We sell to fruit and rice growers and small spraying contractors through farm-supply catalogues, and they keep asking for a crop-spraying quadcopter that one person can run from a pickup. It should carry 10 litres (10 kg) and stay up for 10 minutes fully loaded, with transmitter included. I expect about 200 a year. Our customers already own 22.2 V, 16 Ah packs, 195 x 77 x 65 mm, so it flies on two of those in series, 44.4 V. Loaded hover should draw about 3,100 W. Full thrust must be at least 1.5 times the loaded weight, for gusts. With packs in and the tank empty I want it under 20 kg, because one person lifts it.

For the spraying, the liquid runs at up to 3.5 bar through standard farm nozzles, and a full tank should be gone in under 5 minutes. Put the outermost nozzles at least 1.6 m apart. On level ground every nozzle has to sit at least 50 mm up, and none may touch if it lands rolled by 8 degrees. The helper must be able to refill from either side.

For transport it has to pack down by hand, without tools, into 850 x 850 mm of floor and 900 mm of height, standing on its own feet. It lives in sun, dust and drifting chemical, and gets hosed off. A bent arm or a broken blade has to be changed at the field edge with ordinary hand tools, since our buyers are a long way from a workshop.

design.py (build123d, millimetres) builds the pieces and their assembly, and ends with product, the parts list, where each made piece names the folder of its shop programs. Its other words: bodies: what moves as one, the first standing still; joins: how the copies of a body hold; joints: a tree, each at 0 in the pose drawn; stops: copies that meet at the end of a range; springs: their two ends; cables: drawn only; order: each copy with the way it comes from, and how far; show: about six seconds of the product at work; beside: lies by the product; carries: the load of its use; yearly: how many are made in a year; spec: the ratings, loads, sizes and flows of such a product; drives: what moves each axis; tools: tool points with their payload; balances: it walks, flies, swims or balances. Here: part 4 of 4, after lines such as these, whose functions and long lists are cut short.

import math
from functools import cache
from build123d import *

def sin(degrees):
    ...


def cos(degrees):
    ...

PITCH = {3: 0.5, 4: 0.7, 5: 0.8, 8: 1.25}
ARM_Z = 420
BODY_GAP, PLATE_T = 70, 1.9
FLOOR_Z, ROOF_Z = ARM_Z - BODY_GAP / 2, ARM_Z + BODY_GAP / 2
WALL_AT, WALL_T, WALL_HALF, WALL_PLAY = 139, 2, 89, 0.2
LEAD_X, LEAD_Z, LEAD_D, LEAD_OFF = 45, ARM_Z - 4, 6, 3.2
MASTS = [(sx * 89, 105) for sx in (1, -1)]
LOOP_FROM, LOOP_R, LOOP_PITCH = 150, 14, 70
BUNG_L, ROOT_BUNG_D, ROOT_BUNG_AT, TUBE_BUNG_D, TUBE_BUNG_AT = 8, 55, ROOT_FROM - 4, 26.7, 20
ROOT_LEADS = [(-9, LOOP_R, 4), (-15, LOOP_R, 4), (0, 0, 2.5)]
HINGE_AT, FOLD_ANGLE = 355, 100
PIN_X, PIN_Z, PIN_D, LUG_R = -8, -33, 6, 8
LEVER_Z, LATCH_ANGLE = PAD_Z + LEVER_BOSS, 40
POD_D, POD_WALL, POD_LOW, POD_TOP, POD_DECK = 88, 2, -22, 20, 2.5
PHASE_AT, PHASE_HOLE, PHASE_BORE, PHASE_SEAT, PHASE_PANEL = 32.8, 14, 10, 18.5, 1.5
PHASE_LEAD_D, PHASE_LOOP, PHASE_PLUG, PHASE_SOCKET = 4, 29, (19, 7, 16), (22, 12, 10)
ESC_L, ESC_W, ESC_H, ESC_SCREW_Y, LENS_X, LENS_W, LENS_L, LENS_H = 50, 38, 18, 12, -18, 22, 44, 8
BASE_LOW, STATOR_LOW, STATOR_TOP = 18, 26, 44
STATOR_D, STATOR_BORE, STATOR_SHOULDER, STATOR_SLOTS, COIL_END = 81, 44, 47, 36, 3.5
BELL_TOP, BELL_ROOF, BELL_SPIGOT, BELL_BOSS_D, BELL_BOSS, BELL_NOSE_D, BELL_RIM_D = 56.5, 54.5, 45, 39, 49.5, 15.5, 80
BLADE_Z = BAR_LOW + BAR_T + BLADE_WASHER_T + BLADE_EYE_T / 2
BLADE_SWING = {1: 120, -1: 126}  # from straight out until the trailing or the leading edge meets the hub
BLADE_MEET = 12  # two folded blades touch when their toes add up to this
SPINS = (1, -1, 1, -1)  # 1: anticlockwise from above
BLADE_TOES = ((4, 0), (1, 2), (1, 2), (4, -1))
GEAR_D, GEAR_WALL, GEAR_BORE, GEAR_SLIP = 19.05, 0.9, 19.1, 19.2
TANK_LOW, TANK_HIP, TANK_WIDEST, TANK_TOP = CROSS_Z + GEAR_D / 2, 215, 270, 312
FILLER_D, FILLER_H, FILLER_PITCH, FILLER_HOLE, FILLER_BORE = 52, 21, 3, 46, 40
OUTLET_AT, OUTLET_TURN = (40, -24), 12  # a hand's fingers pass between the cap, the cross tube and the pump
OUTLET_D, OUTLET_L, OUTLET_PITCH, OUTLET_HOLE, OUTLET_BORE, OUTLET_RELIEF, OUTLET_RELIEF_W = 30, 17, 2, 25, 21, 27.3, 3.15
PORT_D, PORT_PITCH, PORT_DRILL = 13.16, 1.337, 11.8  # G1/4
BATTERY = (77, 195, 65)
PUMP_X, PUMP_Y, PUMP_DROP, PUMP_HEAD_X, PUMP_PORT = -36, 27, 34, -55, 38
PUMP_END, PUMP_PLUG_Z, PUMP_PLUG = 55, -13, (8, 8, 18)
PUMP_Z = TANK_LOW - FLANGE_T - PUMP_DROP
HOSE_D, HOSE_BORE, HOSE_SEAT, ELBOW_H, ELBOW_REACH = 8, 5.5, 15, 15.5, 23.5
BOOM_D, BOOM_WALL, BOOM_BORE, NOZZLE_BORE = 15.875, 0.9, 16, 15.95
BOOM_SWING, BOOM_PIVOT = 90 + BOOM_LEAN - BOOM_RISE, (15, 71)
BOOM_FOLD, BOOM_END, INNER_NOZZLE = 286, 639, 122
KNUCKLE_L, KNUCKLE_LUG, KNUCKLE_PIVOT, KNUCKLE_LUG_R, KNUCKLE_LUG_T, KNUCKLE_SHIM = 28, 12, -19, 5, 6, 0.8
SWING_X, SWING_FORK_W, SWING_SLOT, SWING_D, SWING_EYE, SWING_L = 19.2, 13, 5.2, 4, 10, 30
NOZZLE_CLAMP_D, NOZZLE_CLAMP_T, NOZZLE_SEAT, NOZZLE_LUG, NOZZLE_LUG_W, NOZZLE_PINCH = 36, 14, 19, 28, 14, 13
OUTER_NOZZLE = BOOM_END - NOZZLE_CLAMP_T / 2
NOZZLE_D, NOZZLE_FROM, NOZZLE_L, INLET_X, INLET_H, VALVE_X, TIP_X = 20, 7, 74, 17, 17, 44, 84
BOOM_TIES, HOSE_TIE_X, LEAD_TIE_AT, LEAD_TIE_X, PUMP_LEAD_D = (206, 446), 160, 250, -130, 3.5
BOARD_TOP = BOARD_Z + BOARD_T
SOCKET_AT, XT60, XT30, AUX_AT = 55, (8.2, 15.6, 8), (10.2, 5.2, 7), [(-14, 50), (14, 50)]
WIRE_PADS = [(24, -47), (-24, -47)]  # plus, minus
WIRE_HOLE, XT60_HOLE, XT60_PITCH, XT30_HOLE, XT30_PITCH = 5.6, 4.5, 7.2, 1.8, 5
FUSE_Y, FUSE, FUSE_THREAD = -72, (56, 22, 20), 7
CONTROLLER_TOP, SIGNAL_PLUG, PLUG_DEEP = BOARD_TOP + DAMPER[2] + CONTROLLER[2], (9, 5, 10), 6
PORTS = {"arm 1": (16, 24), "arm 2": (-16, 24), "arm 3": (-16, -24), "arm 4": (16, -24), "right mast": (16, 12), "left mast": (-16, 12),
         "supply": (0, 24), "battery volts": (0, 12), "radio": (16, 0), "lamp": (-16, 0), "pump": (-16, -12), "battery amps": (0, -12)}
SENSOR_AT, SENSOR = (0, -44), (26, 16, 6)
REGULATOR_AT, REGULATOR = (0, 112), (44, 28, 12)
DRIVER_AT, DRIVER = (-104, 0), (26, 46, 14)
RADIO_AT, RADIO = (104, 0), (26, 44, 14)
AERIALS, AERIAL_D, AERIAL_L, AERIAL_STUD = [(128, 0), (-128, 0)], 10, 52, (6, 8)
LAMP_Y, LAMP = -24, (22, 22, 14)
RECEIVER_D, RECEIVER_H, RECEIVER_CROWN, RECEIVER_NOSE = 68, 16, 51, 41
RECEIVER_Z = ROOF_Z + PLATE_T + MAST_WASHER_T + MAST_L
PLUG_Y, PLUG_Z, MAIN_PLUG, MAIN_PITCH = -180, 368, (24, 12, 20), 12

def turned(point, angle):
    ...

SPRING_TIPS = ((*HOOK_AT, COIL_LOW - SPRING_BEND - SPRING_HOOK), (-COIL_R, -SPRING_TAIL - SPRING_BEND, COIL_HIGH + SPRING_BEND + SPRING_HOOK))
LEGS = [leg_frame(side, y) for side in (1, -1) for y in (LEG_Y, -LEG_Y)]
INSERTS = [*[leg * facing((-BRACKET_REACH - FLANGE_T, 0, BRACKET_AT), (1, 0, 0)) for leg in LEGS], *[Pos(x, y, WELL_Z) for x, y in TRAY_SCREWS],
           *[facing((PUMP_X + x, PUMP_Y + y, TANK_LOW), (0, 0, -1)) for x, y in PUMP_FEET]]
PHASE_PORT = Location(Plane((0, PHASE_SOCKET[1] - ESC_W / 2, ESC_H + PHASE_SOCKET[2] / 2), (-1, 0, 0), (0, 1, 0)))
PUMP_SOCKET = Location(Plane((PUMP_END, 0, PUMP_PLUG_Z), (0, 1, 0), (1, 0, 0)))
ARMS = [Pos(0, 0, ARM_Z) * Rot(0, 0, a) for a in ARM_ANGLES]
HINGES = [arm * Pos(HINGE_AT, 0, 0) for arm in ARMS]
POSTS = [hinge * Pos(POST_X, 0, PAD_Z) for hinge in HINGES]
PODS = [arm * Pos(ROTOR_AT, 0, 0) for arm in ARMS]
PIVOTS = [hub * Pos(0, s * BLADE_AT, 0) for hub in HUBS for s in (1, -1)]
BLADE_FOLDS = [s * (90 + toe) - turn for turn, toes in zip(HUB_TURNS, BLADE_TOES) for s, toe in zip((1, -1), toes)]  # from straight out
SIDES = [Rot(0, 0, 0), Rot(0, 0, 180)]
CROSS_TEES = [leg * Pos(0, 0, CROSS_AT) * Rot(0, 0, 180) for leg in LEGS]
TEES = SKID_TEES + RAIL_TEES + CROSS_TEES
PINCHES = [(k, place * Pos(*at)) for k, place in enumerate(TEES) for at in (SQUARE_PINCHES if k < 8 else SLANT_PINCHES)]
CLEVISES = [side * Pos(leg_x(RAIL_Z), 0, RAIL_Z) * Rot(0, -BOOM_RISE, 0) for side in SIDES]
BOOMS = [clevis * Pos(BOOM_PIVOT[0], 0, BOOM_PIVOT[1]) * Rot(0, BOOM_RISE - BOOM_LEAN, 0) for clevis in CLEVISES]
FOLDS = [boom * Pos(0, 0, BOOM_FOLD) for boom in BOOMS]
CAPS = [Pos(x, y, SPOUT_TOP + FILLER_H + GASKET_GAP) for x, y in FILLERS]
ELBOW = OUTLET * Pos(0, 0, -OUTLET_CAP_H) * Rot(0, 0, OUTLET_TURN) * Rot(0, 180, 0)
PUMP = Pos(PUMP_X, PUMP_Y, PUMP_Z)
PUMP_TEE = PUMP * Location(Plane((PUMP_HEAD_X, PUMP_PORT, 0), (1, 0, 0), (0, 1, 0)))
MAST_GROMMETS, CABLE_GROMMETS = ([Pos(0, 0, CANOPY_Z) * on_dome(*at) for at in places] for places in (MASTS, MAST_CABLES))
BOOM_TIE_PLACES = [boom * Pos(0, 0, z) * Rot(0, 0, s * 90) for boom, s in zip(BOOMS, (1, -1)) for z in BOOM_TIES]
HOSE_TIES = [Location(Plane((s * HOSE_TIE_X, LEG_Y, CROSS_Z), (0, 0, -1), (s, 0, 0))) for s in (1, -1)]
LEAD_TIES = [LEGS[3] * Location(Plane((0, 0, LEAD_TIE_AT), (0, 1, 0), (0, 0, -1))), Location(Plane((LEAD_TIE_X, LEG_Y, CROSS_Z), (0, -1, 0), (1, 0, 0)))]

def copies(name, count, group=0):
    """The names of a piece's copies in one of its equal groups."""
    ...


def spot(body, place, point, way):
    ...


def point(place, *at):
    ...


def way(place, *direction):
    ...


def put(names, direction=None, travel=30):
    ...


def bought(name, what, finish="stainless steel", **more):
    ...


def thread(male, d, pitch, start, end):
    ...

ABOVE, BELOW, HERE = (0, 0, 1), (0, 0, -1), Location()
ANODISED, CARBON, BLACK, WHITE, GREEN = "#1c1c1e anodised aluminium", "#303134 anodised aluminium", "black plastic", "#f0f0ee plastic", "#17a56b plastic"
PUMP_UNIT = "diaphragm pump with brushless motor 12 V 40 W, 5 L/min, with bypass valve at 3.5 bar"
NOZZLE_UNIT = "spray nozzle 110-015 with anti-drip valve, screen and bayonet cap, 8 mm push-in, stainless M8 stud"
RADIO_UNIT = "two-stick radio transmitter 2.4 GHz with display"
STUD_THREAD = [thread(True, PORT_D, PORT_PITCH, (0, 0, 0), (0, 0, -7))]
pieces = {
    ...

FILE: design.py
    **bought("Battery", "lithium polymer battery 22.2 V 16 Ah 15C with protection board and thermistor", "#26272b plastic", material="lithium polymer", grams=2050),
    **bought("Battery strap", "hook-and-loop strap 20 x 500", "black fabric", material="fabric", grams=10),
    **bought("Filler strainer", "filler basket strainer 38 mm", WHITE, material="PP", grams=7), **bought("Outlet screen", "cup strainer 27 mm, 50 mesh", WHITE, material="PP", grams=2),
    **bought("Vent valve", "duckbill vent valve for a 4 mm hole", "white rubber", material="silicone", grams=0.1),
    **bought("Outlet elbow", "G1/4 swivel elbow with O-ring, push-in for 8 mm hose, acetal", BLACK, material="acetal (POM)", grams=9, threads=STUD_THREAD),
    **bought("Suction hose", "polyurethane hose 8 x 5.5", "#e4e4de plastic", material="TPU", grams=3, tube=HOSE_D, flexible=True),
    **bought("Pump tee", "G1/4 swivel tee with O-ring, push-in for 8 mm hose, acetal", BLACK, material="acetal (POM)", grams=12, threads=STUD_THREAD),
    **bought("Pump", PUMP_UNIT, BLACK, material="PP", grams=260, threads=[thread(False, PORT_D, PORT_PITCH, (PUMP_HEAD_X, PUMP_PORT, 0), (PUMP_HEAD_X, PUMP_PORT - 9, 0))]),
    **bought("Pump rotor", PUMP_UNIT, "steel", material="steel", grams=90),
    **bought("Nozzle body", NOZZLE_UNIT, "#232427 plastic", material="acetal (POM)", grams=32, threads=[thread(True, 8, PITCH[8], (NOZZLE_FROM, 0, 0), (-8, 0, 0))]),
    **bought("Nozzle cap", NOZZLE_UNIT, GREEN, material="PA6", grams=8), **bought("Nozzle tip", NOZZLE_UNIT, GREEN, material="acetal (POM)", grams=2),
    **bought("Nozzle screen", NOZZLE_UNIT, "black rubber", material="rubber FKM", grams=2), **bought("Port plug", "blanking plug for an 8 mm push-in port", BLACK, material="acetal (POM)", grams=1),
    **bought("Transmitter", RADIO_UNIT, "#b9bbc0 paint", material="ABS", grams=560), **bought("Transmitter stick", RADIO_UNIT, BLACK, material="ABS", grams=45),
    **bought("Transmitter panel", RADIO_UNIT, BLACK, material="ABS", grams=15), **bought("Transmitter screen", RADIO_UNIT, "#76867c plastic", material="glass", grams=20),
    **bought("Transmitter aerial", RADIO_UNIT, BLACK, material="ABS", grams=15), **bought("Transmitter grille", RADIO_UNIT, BLACK, material="ABS", grams=2),
    **bought("Transmitter trim", RADIO_UNIT, BLACK, material="ABS", grams=0.4),
}

bodies = {"frame": [], "pump rotor": ["Pump rotor-1"]}
# Every screw in a tapped metal hole takes medium threadlocker; the shoulder screws are zinc-flake coated
joins = [
    ["Damping pad-1", "Distribution board-1", "glue"], ["Flight controller-1", "Damping pad-1", "glue"], ["Status lamp-1", "Lamp wall-1", "glue"],  # double-sided tape
    *[[f"{name}-1", "Bottom plate-1", "glue"] for name in ("Regulator", "Pump driver", "Radio receiver")],  # double-sided tape
    *[[name, "Distribution board-1", "solder"] for name in copies("Arm socket", 4) + copies("Auxiliary socket", 2) + ["Current sensor-1"]],
    *[[name, "Tank-1", "weld"] for name in (*copies("Filler neck", 2), "Outlet neck-1")],  # spin-welded
    *[[wall, plate, "glue"] for wall in ("Rear wall-1", *copies("Side wall", 2), "Lamp wall-1") for plate in ("Bottom plate-1", "Top plate-1")],  # bedded in silicone, which fills slots and reliefs
    *[[name, "Flight controller-1", "press"] for name in copies("Signal plug", len(PORTS))], ["Pump plug-1", "Pump-1", "press"],  # latched
    *[[screw, mast_, "glue"] for screw, mast_ in zip(copies("Mast screw", 2), copies("Mast", 2))],  # threadlocker
    ["Suction hose-1", "Outlet elbow-1", "press"], ["Suction hose-1", "Pump-1", "press"],  # push-in collets with O-rings
    *[[strap_, held, "tie"] for strap_ in copies("Battery strap", 2) for held in ("Battery tray-1", *copies("Battery", 2))],  # shut by hook and loop
    *[[name, "Cross tube-1", "tie"] for name in (*copies("Hose tie", 2), "Lead tie-2")], ["Lead tie-1", "Leg-4", "tie"],
]
joints = [{"name": "pump", "type": "hinge", "on": "frame", "moves": "pump rotor", "at": point(PUMP, 0, 0, 0), "axis": [1, 0, 0]}]
drives = [{"joint": "pump", "by": ["Pump-1", "Pump rotor-1"], "rated": 0.1, "peak": 0.2, "speed": 18000}]
stops, springs, cables, side_frames, arm_steps, boom_steps, propeller_steps, cap_steps = [], [], [], [], [], [], [], []

# Supply rails
# 44.4 V, 70 A in hover, 190 A at full throttle and 240 A for seconds: two 22.2 V packs, each through a 150 A plug (300 A for 10 s), 8 AWG leads and a gland.
# The 150 A fuse links them in series and guards the plugs; the outer leads go to the distribution board.
# Each motor: 60 A peak from an XT60 socket through 12 AWG leads to its 80 A controller, three 12 AWG phase leads and a plug to the stator, one signal lead from the flight controller. No brakes or encoders.
# 12 V, 4 A: a fused XT30 outlet feeds the pump driver; its lead leaves by the left wall and plugs into the pump.
# 5 V, 2 A: a fused XT30 outlet feeds the regulator; that feeds the flight controller, which feeds both satellite receivers, the radio receiver with its two aerials, the current sensor and the status lamp.
# Battery: the regulator measures the 44.4 V rail and reports it by a lead of its own; the flight controller warns at 43.2 V and lands at 42 V.
# Current: all of it returns through the sensor in the distribution board's minus copper; the flight controller eases it to 140 A within 5 s.
# Stop: the transmitter's switch disarms all four controllers and the pump through the flight controller; pulling either battery plug cuts every rail.


def cable(d, finish, *through):
    cables.append({"d": d, "finish": finish, "through": list(through)})


def fixed(at, direction, place=HERE):
    return spot("frame", place, at, direction)


def port(name, direction, aside=0):
    """Where a lead leaves or enters its plug on the flight controller."""
    x, y = PORTS[name]
    return fixed((x, y + aside, CONTROLLER_TOP + SIGNAL_PLUG[2] - PLUG_DEEP), direction)


def service_loop(arm, shift):
    """A turn and a half of slack inside an arm root: 60 mm, of which the folded hinge takes 45. The three leads cross the hinge in one braided sleeve."""
    return [fixed((LOOP_FROM + shift + LOOP_PITCH * a / 360, LOOP_R * sin(a), LOOP_R * cos(a)), (LOOP_PITCH / math.tau, LOOP_R * cos(a), -LOOP_R * sin(a)), arm) for a in range(0, 541, 90)]


def in_bung(arm, lead):
    """A lead's straight way through the root's bung."""
    y, z, _ = ROOT_LEADS[lead]
    return [fixed((x, y, z), (1, 0, 0), arm) for x in (ROOT_BUNG_AT, ROOT_BUNG_AT + BUNG_L)]


def tied(body, place, tube_d, line_d):
    return spot(body, place, ((tube_d + line_d) / 2, 0, 0), ABOVE)


def tee_steps(k):
    pinches = [n + 1 for n, (owner, _) in enumerate(PINCHES) if owner == k]
    return [put([f"Tee bolt-{k + 1}", *[f"Pinch screw-{n}" for n in pinches]], way(TEES[k], 0, 1, 0), 45), put([f"Tee nut-{k + 1}", *[f"Pinch nut-{n}" for n in pinches]], way(TEES[k], 0, -1, 0))]


def shell_steps(k):
    """The cross tubes go in with the shells on the right side."""
    left, right = way(CROSS_TEES[k], 0, 1, 0), way(CROSS_TEES[k], 0, -1, 0)
    return [put(f"Left shell-{k + 1}", left), *[put(f"Cross tube-{k + 1}", right)] * (k < 2), put(f"Right shell-{k + 1}", right), *tee_steps(k + 8)]


RED, DARK, SIGNAL, HOSE = "red rubber", "black rubber", "grey rubber", "#e4e4de plastic"

for k, (arm, hinge, pod) in enumerate(zip(ARMS, HINGES, PODS)):
    n = k + 1
    one = lambda name: f"{name}-{n}"
    some = lambda name, count: copies(name, count, k)
    out, inward, left, right = way(arm, 1, 0, 0), way(arm, -1, 0, 0), way(arm, 0, 1, 0), way(arm, 0, -1, 0)
    outer_rings, inner_rings, bushes, dowels = some("Bearing outer ring", 2), some("Bearing inner ring", 2), some("Hinge bush", 2), some("Tube dowel", 2)
    blades, washers = copies("CCW blade" if SPINS[k] > 0 else "CW blade", 2, k // 2), some("Blade washer", 4)
    bodies[f"arm {n}"] = [*map(one, ("Outer knuckle", "Arm tube", "Tube bung", "Motor pod", "Pod cover", "Speed controller", "Arm lamp", "Motor base", "Stator", "Stator key", "Phase grommet", "Phase plug")), *bushes, *dowels, *outer_rings,
                          *some("Friction washer", 2), *some("Tube screw", 2), *some("Cover screw", 4), *some("Controller screw", 2), *some("Motor screw", 4)]
    bodies[f"latch {n}"] = [one("Latch lever")]
    bodies[f"rotor {n}"] = [*map(one, ("Motor shaft", "Motor bell", "Magnet ring", "Retainer", "Retainer screw", "Propeller hub", "Hub bar")), *inner_rings, *washers,
                            *some("Hub screw", 4), *some("Bar screw", 2), *some("Blade bolt", 2), *some("Blade nut", 2)]
    joins += [*[[one("Arm root"), name, "clamp"] for name in (*some("Root clamp", 2), one("Inner knuckle"))],  # two pinch screws and two root screws free the arm
              [one("Arm root"), one("Inner knuckle"), "glue"], [one("Corner seal"), some("Root clamp", 2)[1], "glue"],  # epoxy; self-adhesive
              *[[one("Arm tube"), one(name), "clamp"] for name in ("Outer knuckle", "Motor pod")],
              *[[one(pin), one(seat_), "press"] for pin, seat_ in (("Knuckle dowel", "Inner knuckle"), ("Latch stop", "Inner knuckle"), ("Stator key", "Motor base"), ("Motor shaft", "Motor bell"),
                                                                   ("Magnet ring", "Motor bell"), ("Phase plug", "Speed controller"), ("Root bung", "Arm root"), ("Tube bung", "Arm tube"))],
              [dowels[0], one("Outer knuckle"), "press"], [dowels[1], one("Motor pod"), "press"],
              *[[blade_, bush, "overmould"] for blade_, bush in zip(blades, some("Blade bush", 2))],
              *[[name, one("Outer knuckle"), "press"] for name in bushes], *[[name, one("Motor base"), "press"] for name in outer_rings],
              *[[name, one("Motor shaft"), "glue"] for name in inner_rings], [one("Stator"), one("Motor base"), "glue"],  # retaining compound
              *[[screw, one(seat_), "glue"] for seat_, screws in (("Motor shaft", [one("Retainer screw")]), ("Motor bell", some("Hub screw", 4)), ("Propeller hub", some("Bar screw", 2)),
                                                                  ("Motor base", some("Motor screw", 4)), ("Inner knuckle", [one("Latch screw")])) for screw in screws]]  # threadlocker
    joints += [{"name": f"latch {n}", "type": "hinge", "on": "frame", "moves": f"latch {n}", "at": point(POSTS[k], 0, 0, 0), "axis": [0, 0, 1], "range": [0, LATCH_ANGLE]},
               {"name": f"arm {n}", "type": "hinge", "on": "frame", "moves": f"arm {n}", "at": point(hinge, PIN_X, 0, PIN_Z), "axis": left, "range": [0, FOLD_ANGLE],
                "after": {f"latch {n}": LATCH_ANGLE}, "holds_by": [one("Latch lever"), one("Outer knuckle")]},
               {"name": f"rotor {n}", "type": "hinge", "on": f"arm {n}", "moves": f"rotor {n}", "at": point(pod, 0, 0, BELL_TOP), "axis": [0, 0, SPINS[k]]}]
    stops += [{"joint": f"arm {n}", "at": at, "between": [one("Outer knuckle"), one("Inner knuckle")]} for at in (0, FOLD_ANGLE)]
    stops += [{"joint": f"latch {n}", "at": at, "between": [one("Latch lever"), one(name)]} for at, name in ((0, "Outer knuckle"), (LATCH_ANGLE, "Latch stop"))]
    springs.append({"copy": one("Latch spring"), "from": ["frame", point(POSTS[k], *SPRING_TIPS[0])], "to": [f"latch {n}", point(POSTS[k], *SPRING_TIPS[1])]})
    drives.append({"joint": f"rotor {n}", "by": [one("Stator"), one("Magnet ring")], "rated": 2.5, "peak": 5, "speed": 24600})
    for j, s in enumerate((1, -1)):
        name = f"blade {n}{'ab'[j]}"
        bodies[name] = [blades[j], some("Blade bush", 2)[j]]
        joints.append({"name": name, "type": "hinge", "on": f"rotor {n}", "moves": name, "at": point(PIVOTS[2 * k + j], 0, 0, BLADE_Z), "axis": [0, 0, -s],
                       "range": [sum(BLADE_TOES[k]) - BLADE_MEET, abs(BLADE_FOLDS[2 * k + j]) + BLADE_SWING[s * SPINS[k]]], "holds_by": [washers[2 * j + 1], blades[j]]})

    for lead, (y, colour, shift) in enumerate(((XT60_PITCH / 2, RED, 0), (-XT60_PITCH / 2, DARK, 8))):
        cable(4, colour, fixed((SOCKET_AT, y, BOARD_TOP + XT60[2] + 14 - ARM_Z), ABOVE, arm), fixed((SOCKET_AT + 15, y, LOOP_R), (1, 0, 0), arm), *in_bung(arm, lead), *service_loop(arm, shift),
              fixed((HINGE_AT - 20, y, -4), (1, 0, 0), arm), spot(f"arm {n}", hinge, (20, y, -4), (1, 0, 0)), spot(f"arm {n}", pod, (-60, y, -7), (1, 0, 0)), spot(f"arm {n}", pod, (-ESC_L / 2, y, -7), (1, 0, 0)))
    sx, sy = math.copysign(1, out[0]), math.copysign(1, out[1])
    cable(2.5, SIGNAL, port(f"arm {n}", ABOVE), fixed((sx * 34, sy * 23, CONTROLLER_TOP + 16), (sx, 0, 0)), fixed((sx * 62, sy * 34, ARM_Z + 6), (sx, sy, -0.3)), *in_bung(arm, 2), *service_loop(arm, 16),
          fixed((HINGE_AT - 20, 0, -8), (1, 0, 0), arm), spot(f"arm {n}", hinge, (20, 0, -8), (1, 0, 0)), spot(f"arm {n}", pod, (-60, 0, -8), (1, 0, 0)), spot(f"arm {n}", pod, (-ESC_L / 2, 0, -8), (1, 0, 0)))
    for j, (x, y) in enumerate(turned((2.4, 0), a) for a in (240, 120, 0)):  # a turn of slack lets the controller be plugged in outside the pod
        r = PHASE_LOOP + 4.4 * (j - 1)
        cable(PHASE_LEAD_D, DARK, spot(f"arm {n}", pod * Pos(0, 0, POD_LOW) * PHASE_PORT, (6 * (1 - j), 0, PHASE_PLUG[2] - PLUG_DEEP), ABOVE),
              *[spot(f"arm {n}", pod * Rot(0, 0, a), (r, 0, z), (0, 1, 0)) for a, z in ((150, 5), (225, 6), (300, 2))],
              *[spot(f"arm {n}", pod, (PHASE_AT + x, y, z), ABOVE) for z in (POD_TOP - POD_DECK - 2, STATOR_LOW - COIL_END)])

    arm_steps += [
        {"group": f"bell {n}", "steps": [put(one("Motor bell")), put(one("Motor shaft"), ABOVE, 45), put(one("Magnet ring"), BELOW, 40)]},
        {"group": f"motor {n}", "steps": [put(one("Motor base")), put([outer_rings[0], inner_rings[0]], BELOW), put([outer_rings[1], inner_rings[1]], ABOVE), put(one("Stator key"), out), put(one("Stator"), ABOVE),
                                         put(f"@bell {n}", ABOVE, 45), put(one("Retainer"), BELOW), put(one("Retainer screw"), BELOW)]},
        {"group": f"controller {n}", "steps": [put([one("Speed controller"), one("Arm lamp")]), put(one("Pod cover"), BELOW), put(some("Controller screw", 2), BELOW), put(one("Phase plug"), left)]},
        {"group": f"outer arm {n}", "steps": [put(one("Motor pod")), put(one("Phase grommet"), ABOVE), put(f"@motor {n}", ABOVE), put(some("Motor screw", 4), BELOW, 55), put(f"@controller {n}", BELOW), put(some("Cover screw", 4), BELOW),
                                             put(one("Arm tube"), inward, 60), put(one("Tube bung"), inward), put(one("Outer knuckle"), inward, 60), put(dowels, ABOVE), put(some("Tube screw", 2), ABOVE),
                                             put(bushes[0], left), put(bushes[1], right), put(some("Friction washer", 2)[0], left), put(some("Friction washer", 2)[1], right)]},
        put(one("Inner knuckle"), out, 60), put([one("Knuckle dowel"), one("Latch stop")], ABOVE), put(some("Knuckle screw", 2), ABOVE),
        {"put": [one("Hinge sleeve")], "path": [[8 * v for v in right], [30 * v for v in out]]},
        put(f"@outer arm {n}", out, 40), *[put(disc, left, 15) for disc in some("Hinge spring", 2)], put(one("Hinge pin"), left, 50), put(one("Hinge washer"), right), put(one("Hinge nut"), right),
        put(one("Latch spring"), ABOVE), put(one("Latch lever"), ABOVE), put(one("Latch screw"), ABOVE)]
    propeller_steps += [
        *[{"group": blade_, "steps": [put(bush), put(blade_, ABOVE)]} for blade_, bush in zip(blades, some("Blade bush", 2))],
        {"group": f"propeller {n}", "steps": [put(one("Propeller hub")), put(washers[::2], ABOVE), *[put(f"@{blade_}", ABOVE) for blade_ in blades], put(washers[1::2], ABOVE), put(one("Hub bar"), ABOVE),
                                             put(some("Bar screw", 2), ABOVE), put(some("Blade bolt", 2), ABOVE, 40), put(some("Blade nut", 2), BELOW)]},
        put(f"@propeller {n}", ABOVE), put(some("Hub screw", 4), ABOVE, 40)]

for k, (side, boom, fold) in enumerate(zip(SIDES, BOOMS, FOLDS)):
    n, name = k + 1, ("right", "left")[k]
    one = lambda piece: f"{piece}-{n}"
    two = lambda piece: copies(piece, 2, k)
    leg_place = LEGS[2 * k]
    ahead, behind, outward, up_leg, down_leg = way(side, 0, 1, 0), way(side, 0, -1, 0), way(side, 1, 0, 0), way(leg_place, 0, 0, 1), way(leg_place, 0, 0, -1)
    up_boom, down_boom, off_boom = way(boom, 0, 0, 1), way(boom, 0, 0, -1), way(boom, 1, 0, 0)
    legs, skid_tees, rail_tees, knuckles = two("Leg"), two("Square tee"), copies("Square tee", 2, k + 2), two("Boom knuckle")
    nozzles = [[two(piece)[j] for piece in ("Nozzle body", "Nozzle screen", "Nozzle tip", "Nozzle cap")] for j in (0, 1)]
    bodies[f"{name} boom"] = [one("Boom root"), one("Inner boom"), knuckles[0], one("Fold bolt"), one("Fold nut"), one("Fold washer"), two("Nozzle clamp")[0], two("Nozzle screw")[0], *nozzles[0],
                              two("Nozzle nut")[0], two("Boom tie")[0]]
    bodies[f"{name} boom end"] = [one("Outer boom"), knuckles[1], one("Swing pin"), one("Boom plug"), one("Port plug"), two("Nozzle clamp")[1], two("Nozzle screw")[1], *nozzles[1], two("Nozzle nut")[1], two("Boom tie")[1]]
    bodies[f"{name} swing bolt"], bodies[f"{name} nut"], bodies[f"{name} cap"] = [one("Swing bolt")], [one("Knurled nut")], [one("Filler cap"), one("Cap gasket"), one("Vent valve")]
    joins += [*[[one("Skid"), tee_, "clamp"] for tee_ in skid_tees], *[[leg_, tee_, "clamp"] for tees in (skid_tees, rail_tees, two("Left shell"), two("Right shell")) for leg_, tee_ in zip(legs, tees)],
              *[[one("Rail"), held, "clamp"] for held in (*rail_tees, one("Boom clevis"))], *[[one("Skid"), held, "press"] for held in two("Skid sleeve") + two("Skid plug")],
              [one("Inner boom"), one("Boom root"), "glue"], [one("Inner boom"), knuckles[0], "glue"], [one("Outer boom"), knuckles[1], "glue"],
              [one("Inner boom"), two("Nozzle clamp")[0], "clamp"], [one("Outer boom"), two("Nozzle clamp")[1], "clamp"],
              [one("Swing pin"), knuckles[1], "press"], [one("Boom plug"), one("Outer boom"), "press"], [one("Cap gasket"), one("Filler cap"), "press"], [one("Vent valve"), one("Filler cap"), "press"],
              *[[tie_, one(held), "tie"] for tie_, held in zip(two("Boom tie"), ("Inner boom", "Outer boom"))],
              [one("Port plug"), nozzles[1][0], "press"]]  # a push-in collet with an O-ring
    joints += [{"name": f"{name} boom", "type": "hinge", "on": "frame", "moves": f"{name} boom", "at": point(boom, 0, 0, 0), "axis": ahead, "range": [0, BOOM_SWING],
                "holds_by": [two("Boom washer")[0], one("Boom root")]},
               {"name": f"{name} fold", "type": "hinge", "on": f"{name} boom", "moves": f"{name} boom end", "at": point(fold, KNUCKLE_PIVOT, 0, 0), "axis": behind, "range": [0, 182],
                "after": {f"{name} boom": BOOM_SWING, f"{name} nut": 1080, f"{name} swing bolt": 90}, "holds_by": [one("Knurled nut"), knuckles[0]]},
               {"name": f"{name} swing bolt", "type": "hinge", "on": f"{name} boom end", "moves": f"{name} swing bolt", "at": point(fold, SWING_X, 0, KNUCKLE_LUG / 2), "axis": behind, "range": [0, 185],
                "after": {f"{name} nut": 1080}, "holds_by": [one("Knurled nut"), knuckles[0]]},
               {"name": f"{name} nut", "type": "screw", "on": f"{name} swing bolt", "moves": f"{name} nut", "at": point(fold, SWING_X, 0, -KNUCKLE_LUG), "axis": down_boom, "pitch": PITCH[4],
                "range": [0, 6300], "comes_out": True},
               {"name": f"{name} cap", "type": "screw", "on": "frame", "moves": f"{name} cap", "at": point(CAPS[k], 0, 0, 0), "axis": [0, 0, 1], "pitch": FILLER_PITCH, "range": [0, 2160], "comes_out": True}]
    stops += [{"joint": f"{name} boom", "at": at, "between": [one("Boom root"), one("Boom clevis")]} for at in (0, BOOM_SWING)]
    stops.append({"joint": f"{name} fold", "at": 0, "between": knuckles})

    s = 1 - 2 * k
    tee_y, inlet_x = PUMP_Y + PUMP_PORT + ELBOW_H, NOZZLE_SEAT + INLET_X
    cable(HOSE_D, HOSE, fixed((PUMP_X + PUMP_HEAD_X + s * (ELBOW_REACH - 12), tee_y, PUMP_Z), (s, 0, 0)), tied("frame", HOSE_TIES[k], GEAR_D, HOSE_D), fixed((s * 225, 38, PUMP_Z + 4), (s, -0.3, 0.15)),
          fixed((s * 290, 36, 122), (s, 0, 0.4)), spot(f"{name} boom", boom, (inlet_x + 6, s * 20, 30), (-0.2, -s * 0.4, 1)), spot(f"{name} boom", boom, (inlet_x, 0, INNER_NOZZLE - INLET_H - 15), ABOVE),
          spot(f"{name} boom", boom, (inlet_x, 0, INNER_NOZZLE - INLET_H + 10), ABOVE))
    cable(HOSE_D, HOSE, spot(f"{name} boom", boom, (inlet_x, 0, INNER_NOZZLE + INLET_H - 10), ABOVE), spot(f"{name} boom", boom, (inlet_x, 0, INNER_NOZZLE + INLET_H + 10), ABOVE),
          tied(f"{name} boom", BOOM_TIE_PLACES[2 * k], BOOM_D, HOSE_D), spot(f"{name} boom", fold, (0, s * 24, -20), ABOVE), tied(f"{name} boom end", BOOM_TIE_PLACES[2 * k + 1], BOOM_D, HOSE_D),
          spot(f"{name} boom end", boom, (inlet_x, 0, OUTER_NOZZLE - INLET_H - 30), ABOVE), spot(f"{name} boom end", boom, (inlet_x, 0, OUTER_NOZZLE - INLET_H + 10), ABOVE))

    side_frames.append({"group": f"{name} frame", "steps": [
        put(one("Rail")), put(one("Boom clevis"), ahead, 80), put([one("Clevis bolt"), one("Clevis screw")], way(CLEVISES[k], 1, 0, 0), 45), put(one("Clevis nut"), way(CLEVISES[k], -1, 0, 0)),
        put(rail_tees[0], ahead, 40), put(rail_tees[1], behind, 40), put(legs, up_leg, 100),
        put(skid_tees, down_leg, 40), put(one("Skid"), ahead, 360), put(two("Skid sleeve")[0], ahead, 180), put(two("Skid sleeve")[1], behind, 180), put(two("Skid plug")[0], ahead), put(two("Skid plug")[1], behind),
        *[step for tee_ in (2 * k, 2 * k + 1, 2 * k + 4, 2 * k + 5) for step in tee_steps(tee_)],
        put(two("Tank bracket"), up_leg, 100), put(two("Leg socket"), up_leg, 50),
        put(two("Socket bolt")[0], ahead, 45), put(two("Socket bolt")[1], behind, 45), put(two("Socket nut")[0], behind), put(two("Socket nut")[1], ahead)]})
    boom_steps += [
        *[{"group": f"{name} nozzle {j + 1}", "steps": [put(nozzles[j]), put(two("Nozzle nut")[j], way(boom, -1, 0, 0))]} for j in (0, 1)],
        {"group": f"{name} boom end", "steps": [put(one("Outer boom")), put(knuckles[1], down_boom, 40), put(two("Nozzle clamp")[1], up_boom), put(two("Nozzle screw")[1], off_boom), put(one("Boom plug"), up_boom),
                                               put(f"@{name} nozzle 2", off_boom), put(one("Port plug"), up_boom), put(one("Swing bolt"), off_boom), put(one("Swing pin"), ahead)]},
        {"group": f"{name} boom", "steps": [put(one("Boom root")), put(one("Inner boom"), up_boom, 40), put(two("Nozzle clamp")[0], up_boom, 190), put(two("Nozzle screw")[0], off_boom), put(f"@{name} nozzle 1", off_boom),
                                           put(knuckles[0], up_boom, 40), put(f"@{name} boom end", up_boom, 40), put(one("Fold washer"), way(boom, -1, 0, 0)), put(one("Fold bolt"), ahead),
                                           put(one("Fold nut"), behind), put(one("Knurled nut"), down_boom)]},
        put(f"@{name} boom", up_boom, 40), put(two("Boom washer"), outward), *[put(disc, ahead, 15) for disc in two("Boom spring")], put(one("Boom bolt"), ahead, 35),
        *[put(one(piece), behind, 20) for piece in ("Thrust sleeve", "Thrust washer", "Boom nut")]]
    cap_steps += [{"group": f"{name} cap", "steps": [put(one("Filler cap")), put([one("Cap gasket"), one("Vent valve")], BELOW)]}, put(f"@{name} cap", ABOVE, 25)]

    x, pad = s * LEAD_X, WIRE_PADS[k]
    for dx, colour in ((1, RED), (-1, DARK)):
        pole = x + dx * MAIN_PITCH / 2
        start = [fixed((*pad, BOARD_TOP), ABOVE), fixed((s * 34, pad[1] - 22, LEAD_Z + 3), (s * 0.5, -1, 0))] if dx == s else [fixed((s * FUSE[0] / 2, FUSE_Y, FLOOR_Z + 15), (s, 0, 0))]
        cable(LEAD_D, colour, *start, *[fixed((x + LEAD_OFF * dx, y, LEAD_Z), (0, -1, 0)) for y in (-WALL_AT + 30, PLUG_Y + 26)], fixed((pole, PLUG_Y, PLUG_Z + MAIN_PLUG[2]), BELOW))
        cable(LEAD_D, colour, fixed((pole, PLUG_Y, PLUG_Z - MAIN_PLUG[2]), BELOW), *[fixed((pole, y, PLUG_Z - MAIN_PLUG[2] - 26), (0, 1, 0)) for y in (PLUG_Y + 26, -BATTERY[1] / 2)])
    x, y = MASTS[k]
    cable(3, DARK, fixed((x, y + RECEIVER_NOSE, RECEIVER_Z + 6), (0, 1, 0)), fixed((x, y + RECEIVER_NOSE + 11, RECEIVER_Z - 5), BELOW), fixed((x - s * 3, y + RECEIVER_NOSE, RECEIVER_Z - 16), (-s * 0.3, -1, 0)),
          fixed((x - s * 12, y, RECEIVER_Z - 12), (0, -1, 0)), *[fixed((0, 0, z), BELOW, CABLE_GROMMETS[k]) for z in (6, -5)],
          fixed((s * 62, 62, ROOF_Z + 12), (-s, -1, 0)), port(f"{name} mast", BELOW))

PLUG_TOP = BOARD_TOP + XT30[2] + 9
for dx, colour in ((XT30_PITCH / 2, RED), (-XT30_PITCH / 2, DARK)):
    cable(2.2, colour, fixed((AUX_AT[1][0] + dx, AUX_AT[1][1], PLUG_TOP), ABOVE), fixed((10 + dx, 76, PLUG_TOP + 14), (0, 1, 0)), fixed((8 + dx, REGULATOR_AT[1] - 6, FLOOR_Z + REGULATOR[2]), BELOW))
    cable(2.2, colour, fixed((AUX_AT[0][0] + dx, AUX_AT[0][1], PLUG_TOP), ABOVE), fixed((-55, 36 - dx, ROOF_Z - 10), (-1, -0.6, 0)), fixed((DRIVER_AT[0] + dx, 16, FLOOR_Z + DRIVER[2]), BELOW))
cable(3.5, DARK, fixed((-4, REGULATOR_AT[1] - 6, FLOOR_Z + REGULATOR[2]), ABOVE), fixed((-2, 66, ROOF_Z - 16), (0, -1, 0)), port("supply", BELOW))
cable(2.5, SIGNAL, fixed((-14, REGULATOR_AT[1] - 6, FLOOR_Z + REGULATOR[2]), ABOVE), fixed((-7, 60, ROOF_Z - 8), (0, -1, 0)), port("battery volts", BELOW))
cable(2.5, SIGNAL, fixed((0, SENSOR_AT[1] - 4, BOARD_TOP + SENSOR[2]), ABOVE), fixed((0, -30, CONTROLLER_TOP + 18), (0, 1, 0)), port("battery amps", BELOW))
for dy, colour in ((-1.3, DARK), (0, RED), (1.3, SIGNAL)):
    cable(1.2, colour, port("radio", ABOVE, dy), fixed((60, dy, ROOF_Z - 14), (1, 0, 0)), fixed((RADIO_AT[0], dy, FLOOR_Z + RADIO[2]), BELOW))
for (x, y), by in zip(AERIALS, ([], [fixed((60, -14, ROOF_Z - 20), (-1, 0, 0)), fixed((-60, -20, ROOF_Z - 8), (-1, 0, 0)), fixed((-112, -20, ARM_Z + 6), (-1, 0.3, -1))])):
    cable(1.8, DARK, fixed((RADIO_AT[0], math.copysign(14, x), FLOOR_Z + RADIO[2]), ABOVE), *by, fixed((x, y, FLOOR_Z - PLATE_T + AERIAL_STUD[1]), BELOW))
cable(2.5, SIGNAL, port("pump", ABOVE), fixed((-60, -14, ROOF_Z - 14), (-1, 0, 0)), fixed((DRIVER_AT[0], -14, FLOOR_Z + DRIVER[2]), BELOW))
cable(2.5, SIGNAL, port("lamp", ABOVE), fixed((-60, -4, ROOF_Z - 14), (-1, 0, 0)), fixed((-WALL_AT + 4, -2, ARM_Z), (-1, 0, 0)), fixed((-WALL_AT - 4, -2, ARM_Z), (-1, 0, 0)),
      fixed((-WALL_AT - 14, LAMP_Y + LAMP[0] / 2, ARM_Z), (0, -1, 0)))
cable(PUMP_LEAD_D, DARK, fixed((DRIVER_AT[0], 2, FLOOR_Z + DRIVER[2]), ABOVE), fixed((-WALL_AT + 8, 1.8, ARM_Z), (-1, 0, 0)), fixed((-WALL_AT - 4, 1.8, ARM_Z), (-1, 0, 0)), fixed((-168, 40, 370), (-0.3, 0.3, -1)),
      tied("frame", LEAD_TIES[0], GEAR_D, PUMP_LEAD_D), fixed((-205, 52, 160), (0.5, 0, -1)), *[tied("frame", Pos(x, 0, 0) * LEAD_TIES[1], GEAR_D, PUMP_LEAD_D) for x in (0, 150)],
      fixed((92, 18, 4), (0, -1, -1), PUMP), fixed((0, 0, PUMP_PLUG[2] - PLUG_DEEP), BELOW, PUMP * PUMP_SOCKET))

TRANSMITTER = ["Transmitter-1", *copies("Transmitter stick", 2), "Transmitter panel-1", "Transmitter screen-1", "Transmitter aerial-1", "Transmitter grille-1", *copies("Transmitter trim", 4)]
order = [
    *side_frames,
    {"group": "outlet", "steps": [put("Outlet cap-1"), put("Outlet screen-1", ABOVE), put("Outlet elbow-1", BELOW)]},
    {"group": "tank", "steps": [
        put("Tank-1"), *[put(f"Tank insert-{k + 1}", way(place, 0, 0, 1), 15) for k, place in enumerate(INSERTS)],
        put(copies("Filler neck", 2), ABOVE), put("Outlet neck-1", BELOW), put("Outlet gasket-1", BELOW), put("@outlet", BELOW), put("Suction hose-1", way(ELBOW, 1, 0, 0)),
        put(["Pump-1", "Pump rotor-1"], (0, 1, 0), 120), put(copies("Pump screw", 4), BELOW, 80), put("Pump plug-1", (1, 0, 0)), put("Pump tee-1", (0, 1, 0)), put("Battery tray-1", ABOVE, 40), put(copies("Tray screw", 4), ABOVE)]},
    {"group": "board", "steps": [put("Distribution board-1"), put([*copies("Arm socket", 4), *copies("Auxiliary socket", 2), "Current sensor-1", "Damping pad-1"], ABOVE), put("Flight controller-1", ABOVE)]},
    {"group": "centre", "steps": [
        put("Bottom plate-1"), put(copies("Root clamp", 8) + copies("Standoff", 8) + copies("Board spacer", 4), ABOVE), put(copies("Bottom screw", 24) + copies("Spacer screw", 4), BELOW),
        put("@board", ABOVE, 70), put(copies("Board screw", 4), ABOVE), put(["Main fuse-1", "Regulator-1", "Pump driver-1", "Radio receiver-1"], ABOVE, 70), put(copies("Fuse screw", 2), BELOW),
        put(copies("Radio aerial", 2), BELOW), put(copies("Aerial nut", 2), ABOVE), put(copies("Corner seal", 4), ABOVE, 75)]},
    {"group": "rear wall", "steps": [put("Rear wall-1"), put(copies("Cable gland", 2), (0, 1, 0)), put(copies("Gland nut", 2), (0, -1, 0))]},
    {"group": "lamp wall", "steps": [put("Lamp wall-1"), put(["Grommet-1", "Status lamp-1"], (-1, 0, 0))]},
    {"group": "roof", "steps": [put("Top plate-1"), put(copies("Mast washer", 2), ABOVE), put(copies("Mast", 2), ABOVE), put(copies("Mast washer", 2, 1), BELOW), put(copies("Mast screw", 2), BELOW)]},
    {"group": "canopy", "steps": [put("Canopy-1"), *[put(f"{piece}-{k + 1}", way(place, 0, 0, 1), 15) for piece, places in (("Mast grommet", MAST_GROMMETS), ("Cable grommet", CABLE_GROMMETS))
                                                    for k, place in enumerate(places)]]},
    put("@right frame"), *shell_steps(0), *shell_steps(1), put("@tank", (-1, 0, 0), 150), put("@left frame", (-1, 0, 0), 150), *shell_steps(2), *shell_steps(3),
    *[put(f"Bracket screw-{k + 1}", way(place, 1, 0, 0), 60) for k, place in enumerate(LEGS)],
    put("@centre", ABOVE), put(copies("Socket screw", 16), ABOVE, 75),
    *[step for k, arm in enumerate(ARMS) for step in (
        {"group": f"root {k + 1}", "steps": [put(f"Arm root-{k + 1}"), put(f"Root bung-{k + 1}", way(arm, -1, 0, 0))]}, put(f"@root {k + 1}", way(arm, 1, 0, 0), 80))],
    put(copies("Clamp screw", 8), ABOVE, 50),
    put(copies("Auxiliary plug", 2), ABOVE, 55), put(copies("Side wall", 2), ABOVE, 75), put("@rear wall", ABOVE, 75), put("@lamp wall", ABOVE, 75),
    put("@roof", ABOVE), put(copies("Top screw", 20) + copies("Root screw", 8), ABOVE), *arm_steps, *boom_steps, {"put": copies("Boom tie", 4) + copies("Hose tie", 2) + copies("Lead tie", 2), "in_place": "tied"},
    put("Canopy seal-1", ABOVE, 80), put(copies("Canopy spacer", 4), ABOVE), put(copies("Arm plug", 4) + copies("Signal plug", len(PORTS)), ABOVE, 60),
    put("@canopy", ABOVE, 80), put(copies("Canopy screw", 4), ABOVE),
    put(copies("Satellite receiver", 2), ABOVE), put(copies("Receiver screw", 2), (0, -1, 0)), *propeller_steps, put(copies("Filler strainer", 2), ABOVE, 48), *cap_steps,
    *[{"put": [name], "path": [[0, 0, 5], [0, -300, 0]]} for name in copies("Battery", 2)], {"put": copies("Battery strap", 2), "in_place": "tied"},
    put(copies("Power plug", 2), (0, -1, 0)), put(copies("Battery plug", 2), BELOW, 20), put(TRANSMITTER, ABOVE),
]


def each(name, value):
    return {f"{name} {n}": value for n in (1, 2, 3, 4)}


BLADE_NAMES = [f"blade {n}{letter}" for n in (1, 2, 3, 4) for letter in "ab"]
product = {
    "name": "Folding crop-spraying quadcopter, 10 litres",
    "yearly": 200,
    "pieces": pieces,
    "bodies": bodies,
    "joins": joins,
    "joints": joints,
    "stops": stops,
    "springs": springs,
    "drives": drives,
    "tools": [{"on": "Tank-1", "at": [0, 0, 225], "payload_kg": 10}],
    "balances": True,
    "beside": TRANSMITTER,
    "cables": cables,
    "order": order,
    "carries": [{"on": ["Tank-1"], "newtons": 100}],
    "show": [
        {"move": each("latch", LATCH_ANGLE), "seconds": 0.4},
        {"move": each("arm", FOLD_ANGLE), "seconds": 1},
        {"move": each("arm", 0), "seconds": 1},
        {"move": each("latch", 0), "seconds": 0.4},
        {"move": {"right boom": BOOM_SWING, "left boom": BOOM_SWING, **{name: abs(fold) for name, fold in zip(BLADE_NAMES, BLADE_FOLDS)}}, "seconds": 1.4},
        {"move": {**each("rotor", 1800), "pump": 1440}, "seconds": 2.6, "steady": True},
    ],
    "spec": {"grams": 15200, "volts": 44.4, "watts": 3100, "run_hours": 0.17, "loads": [{"on": "Propeller hub-1", "newtons": 127, "way": [0, 0, 1]}],
             "flows": [{"of": "water", "bar": 3.5, "in": [*OUTLET_AT, TANK_LOW - OUTLET_L / 2], "out": point(PUMP_TEE, ELBOW_REACH - HOSE_SEAT / 2, 0, ELBOW_H), "bore": 2.5}]},
}
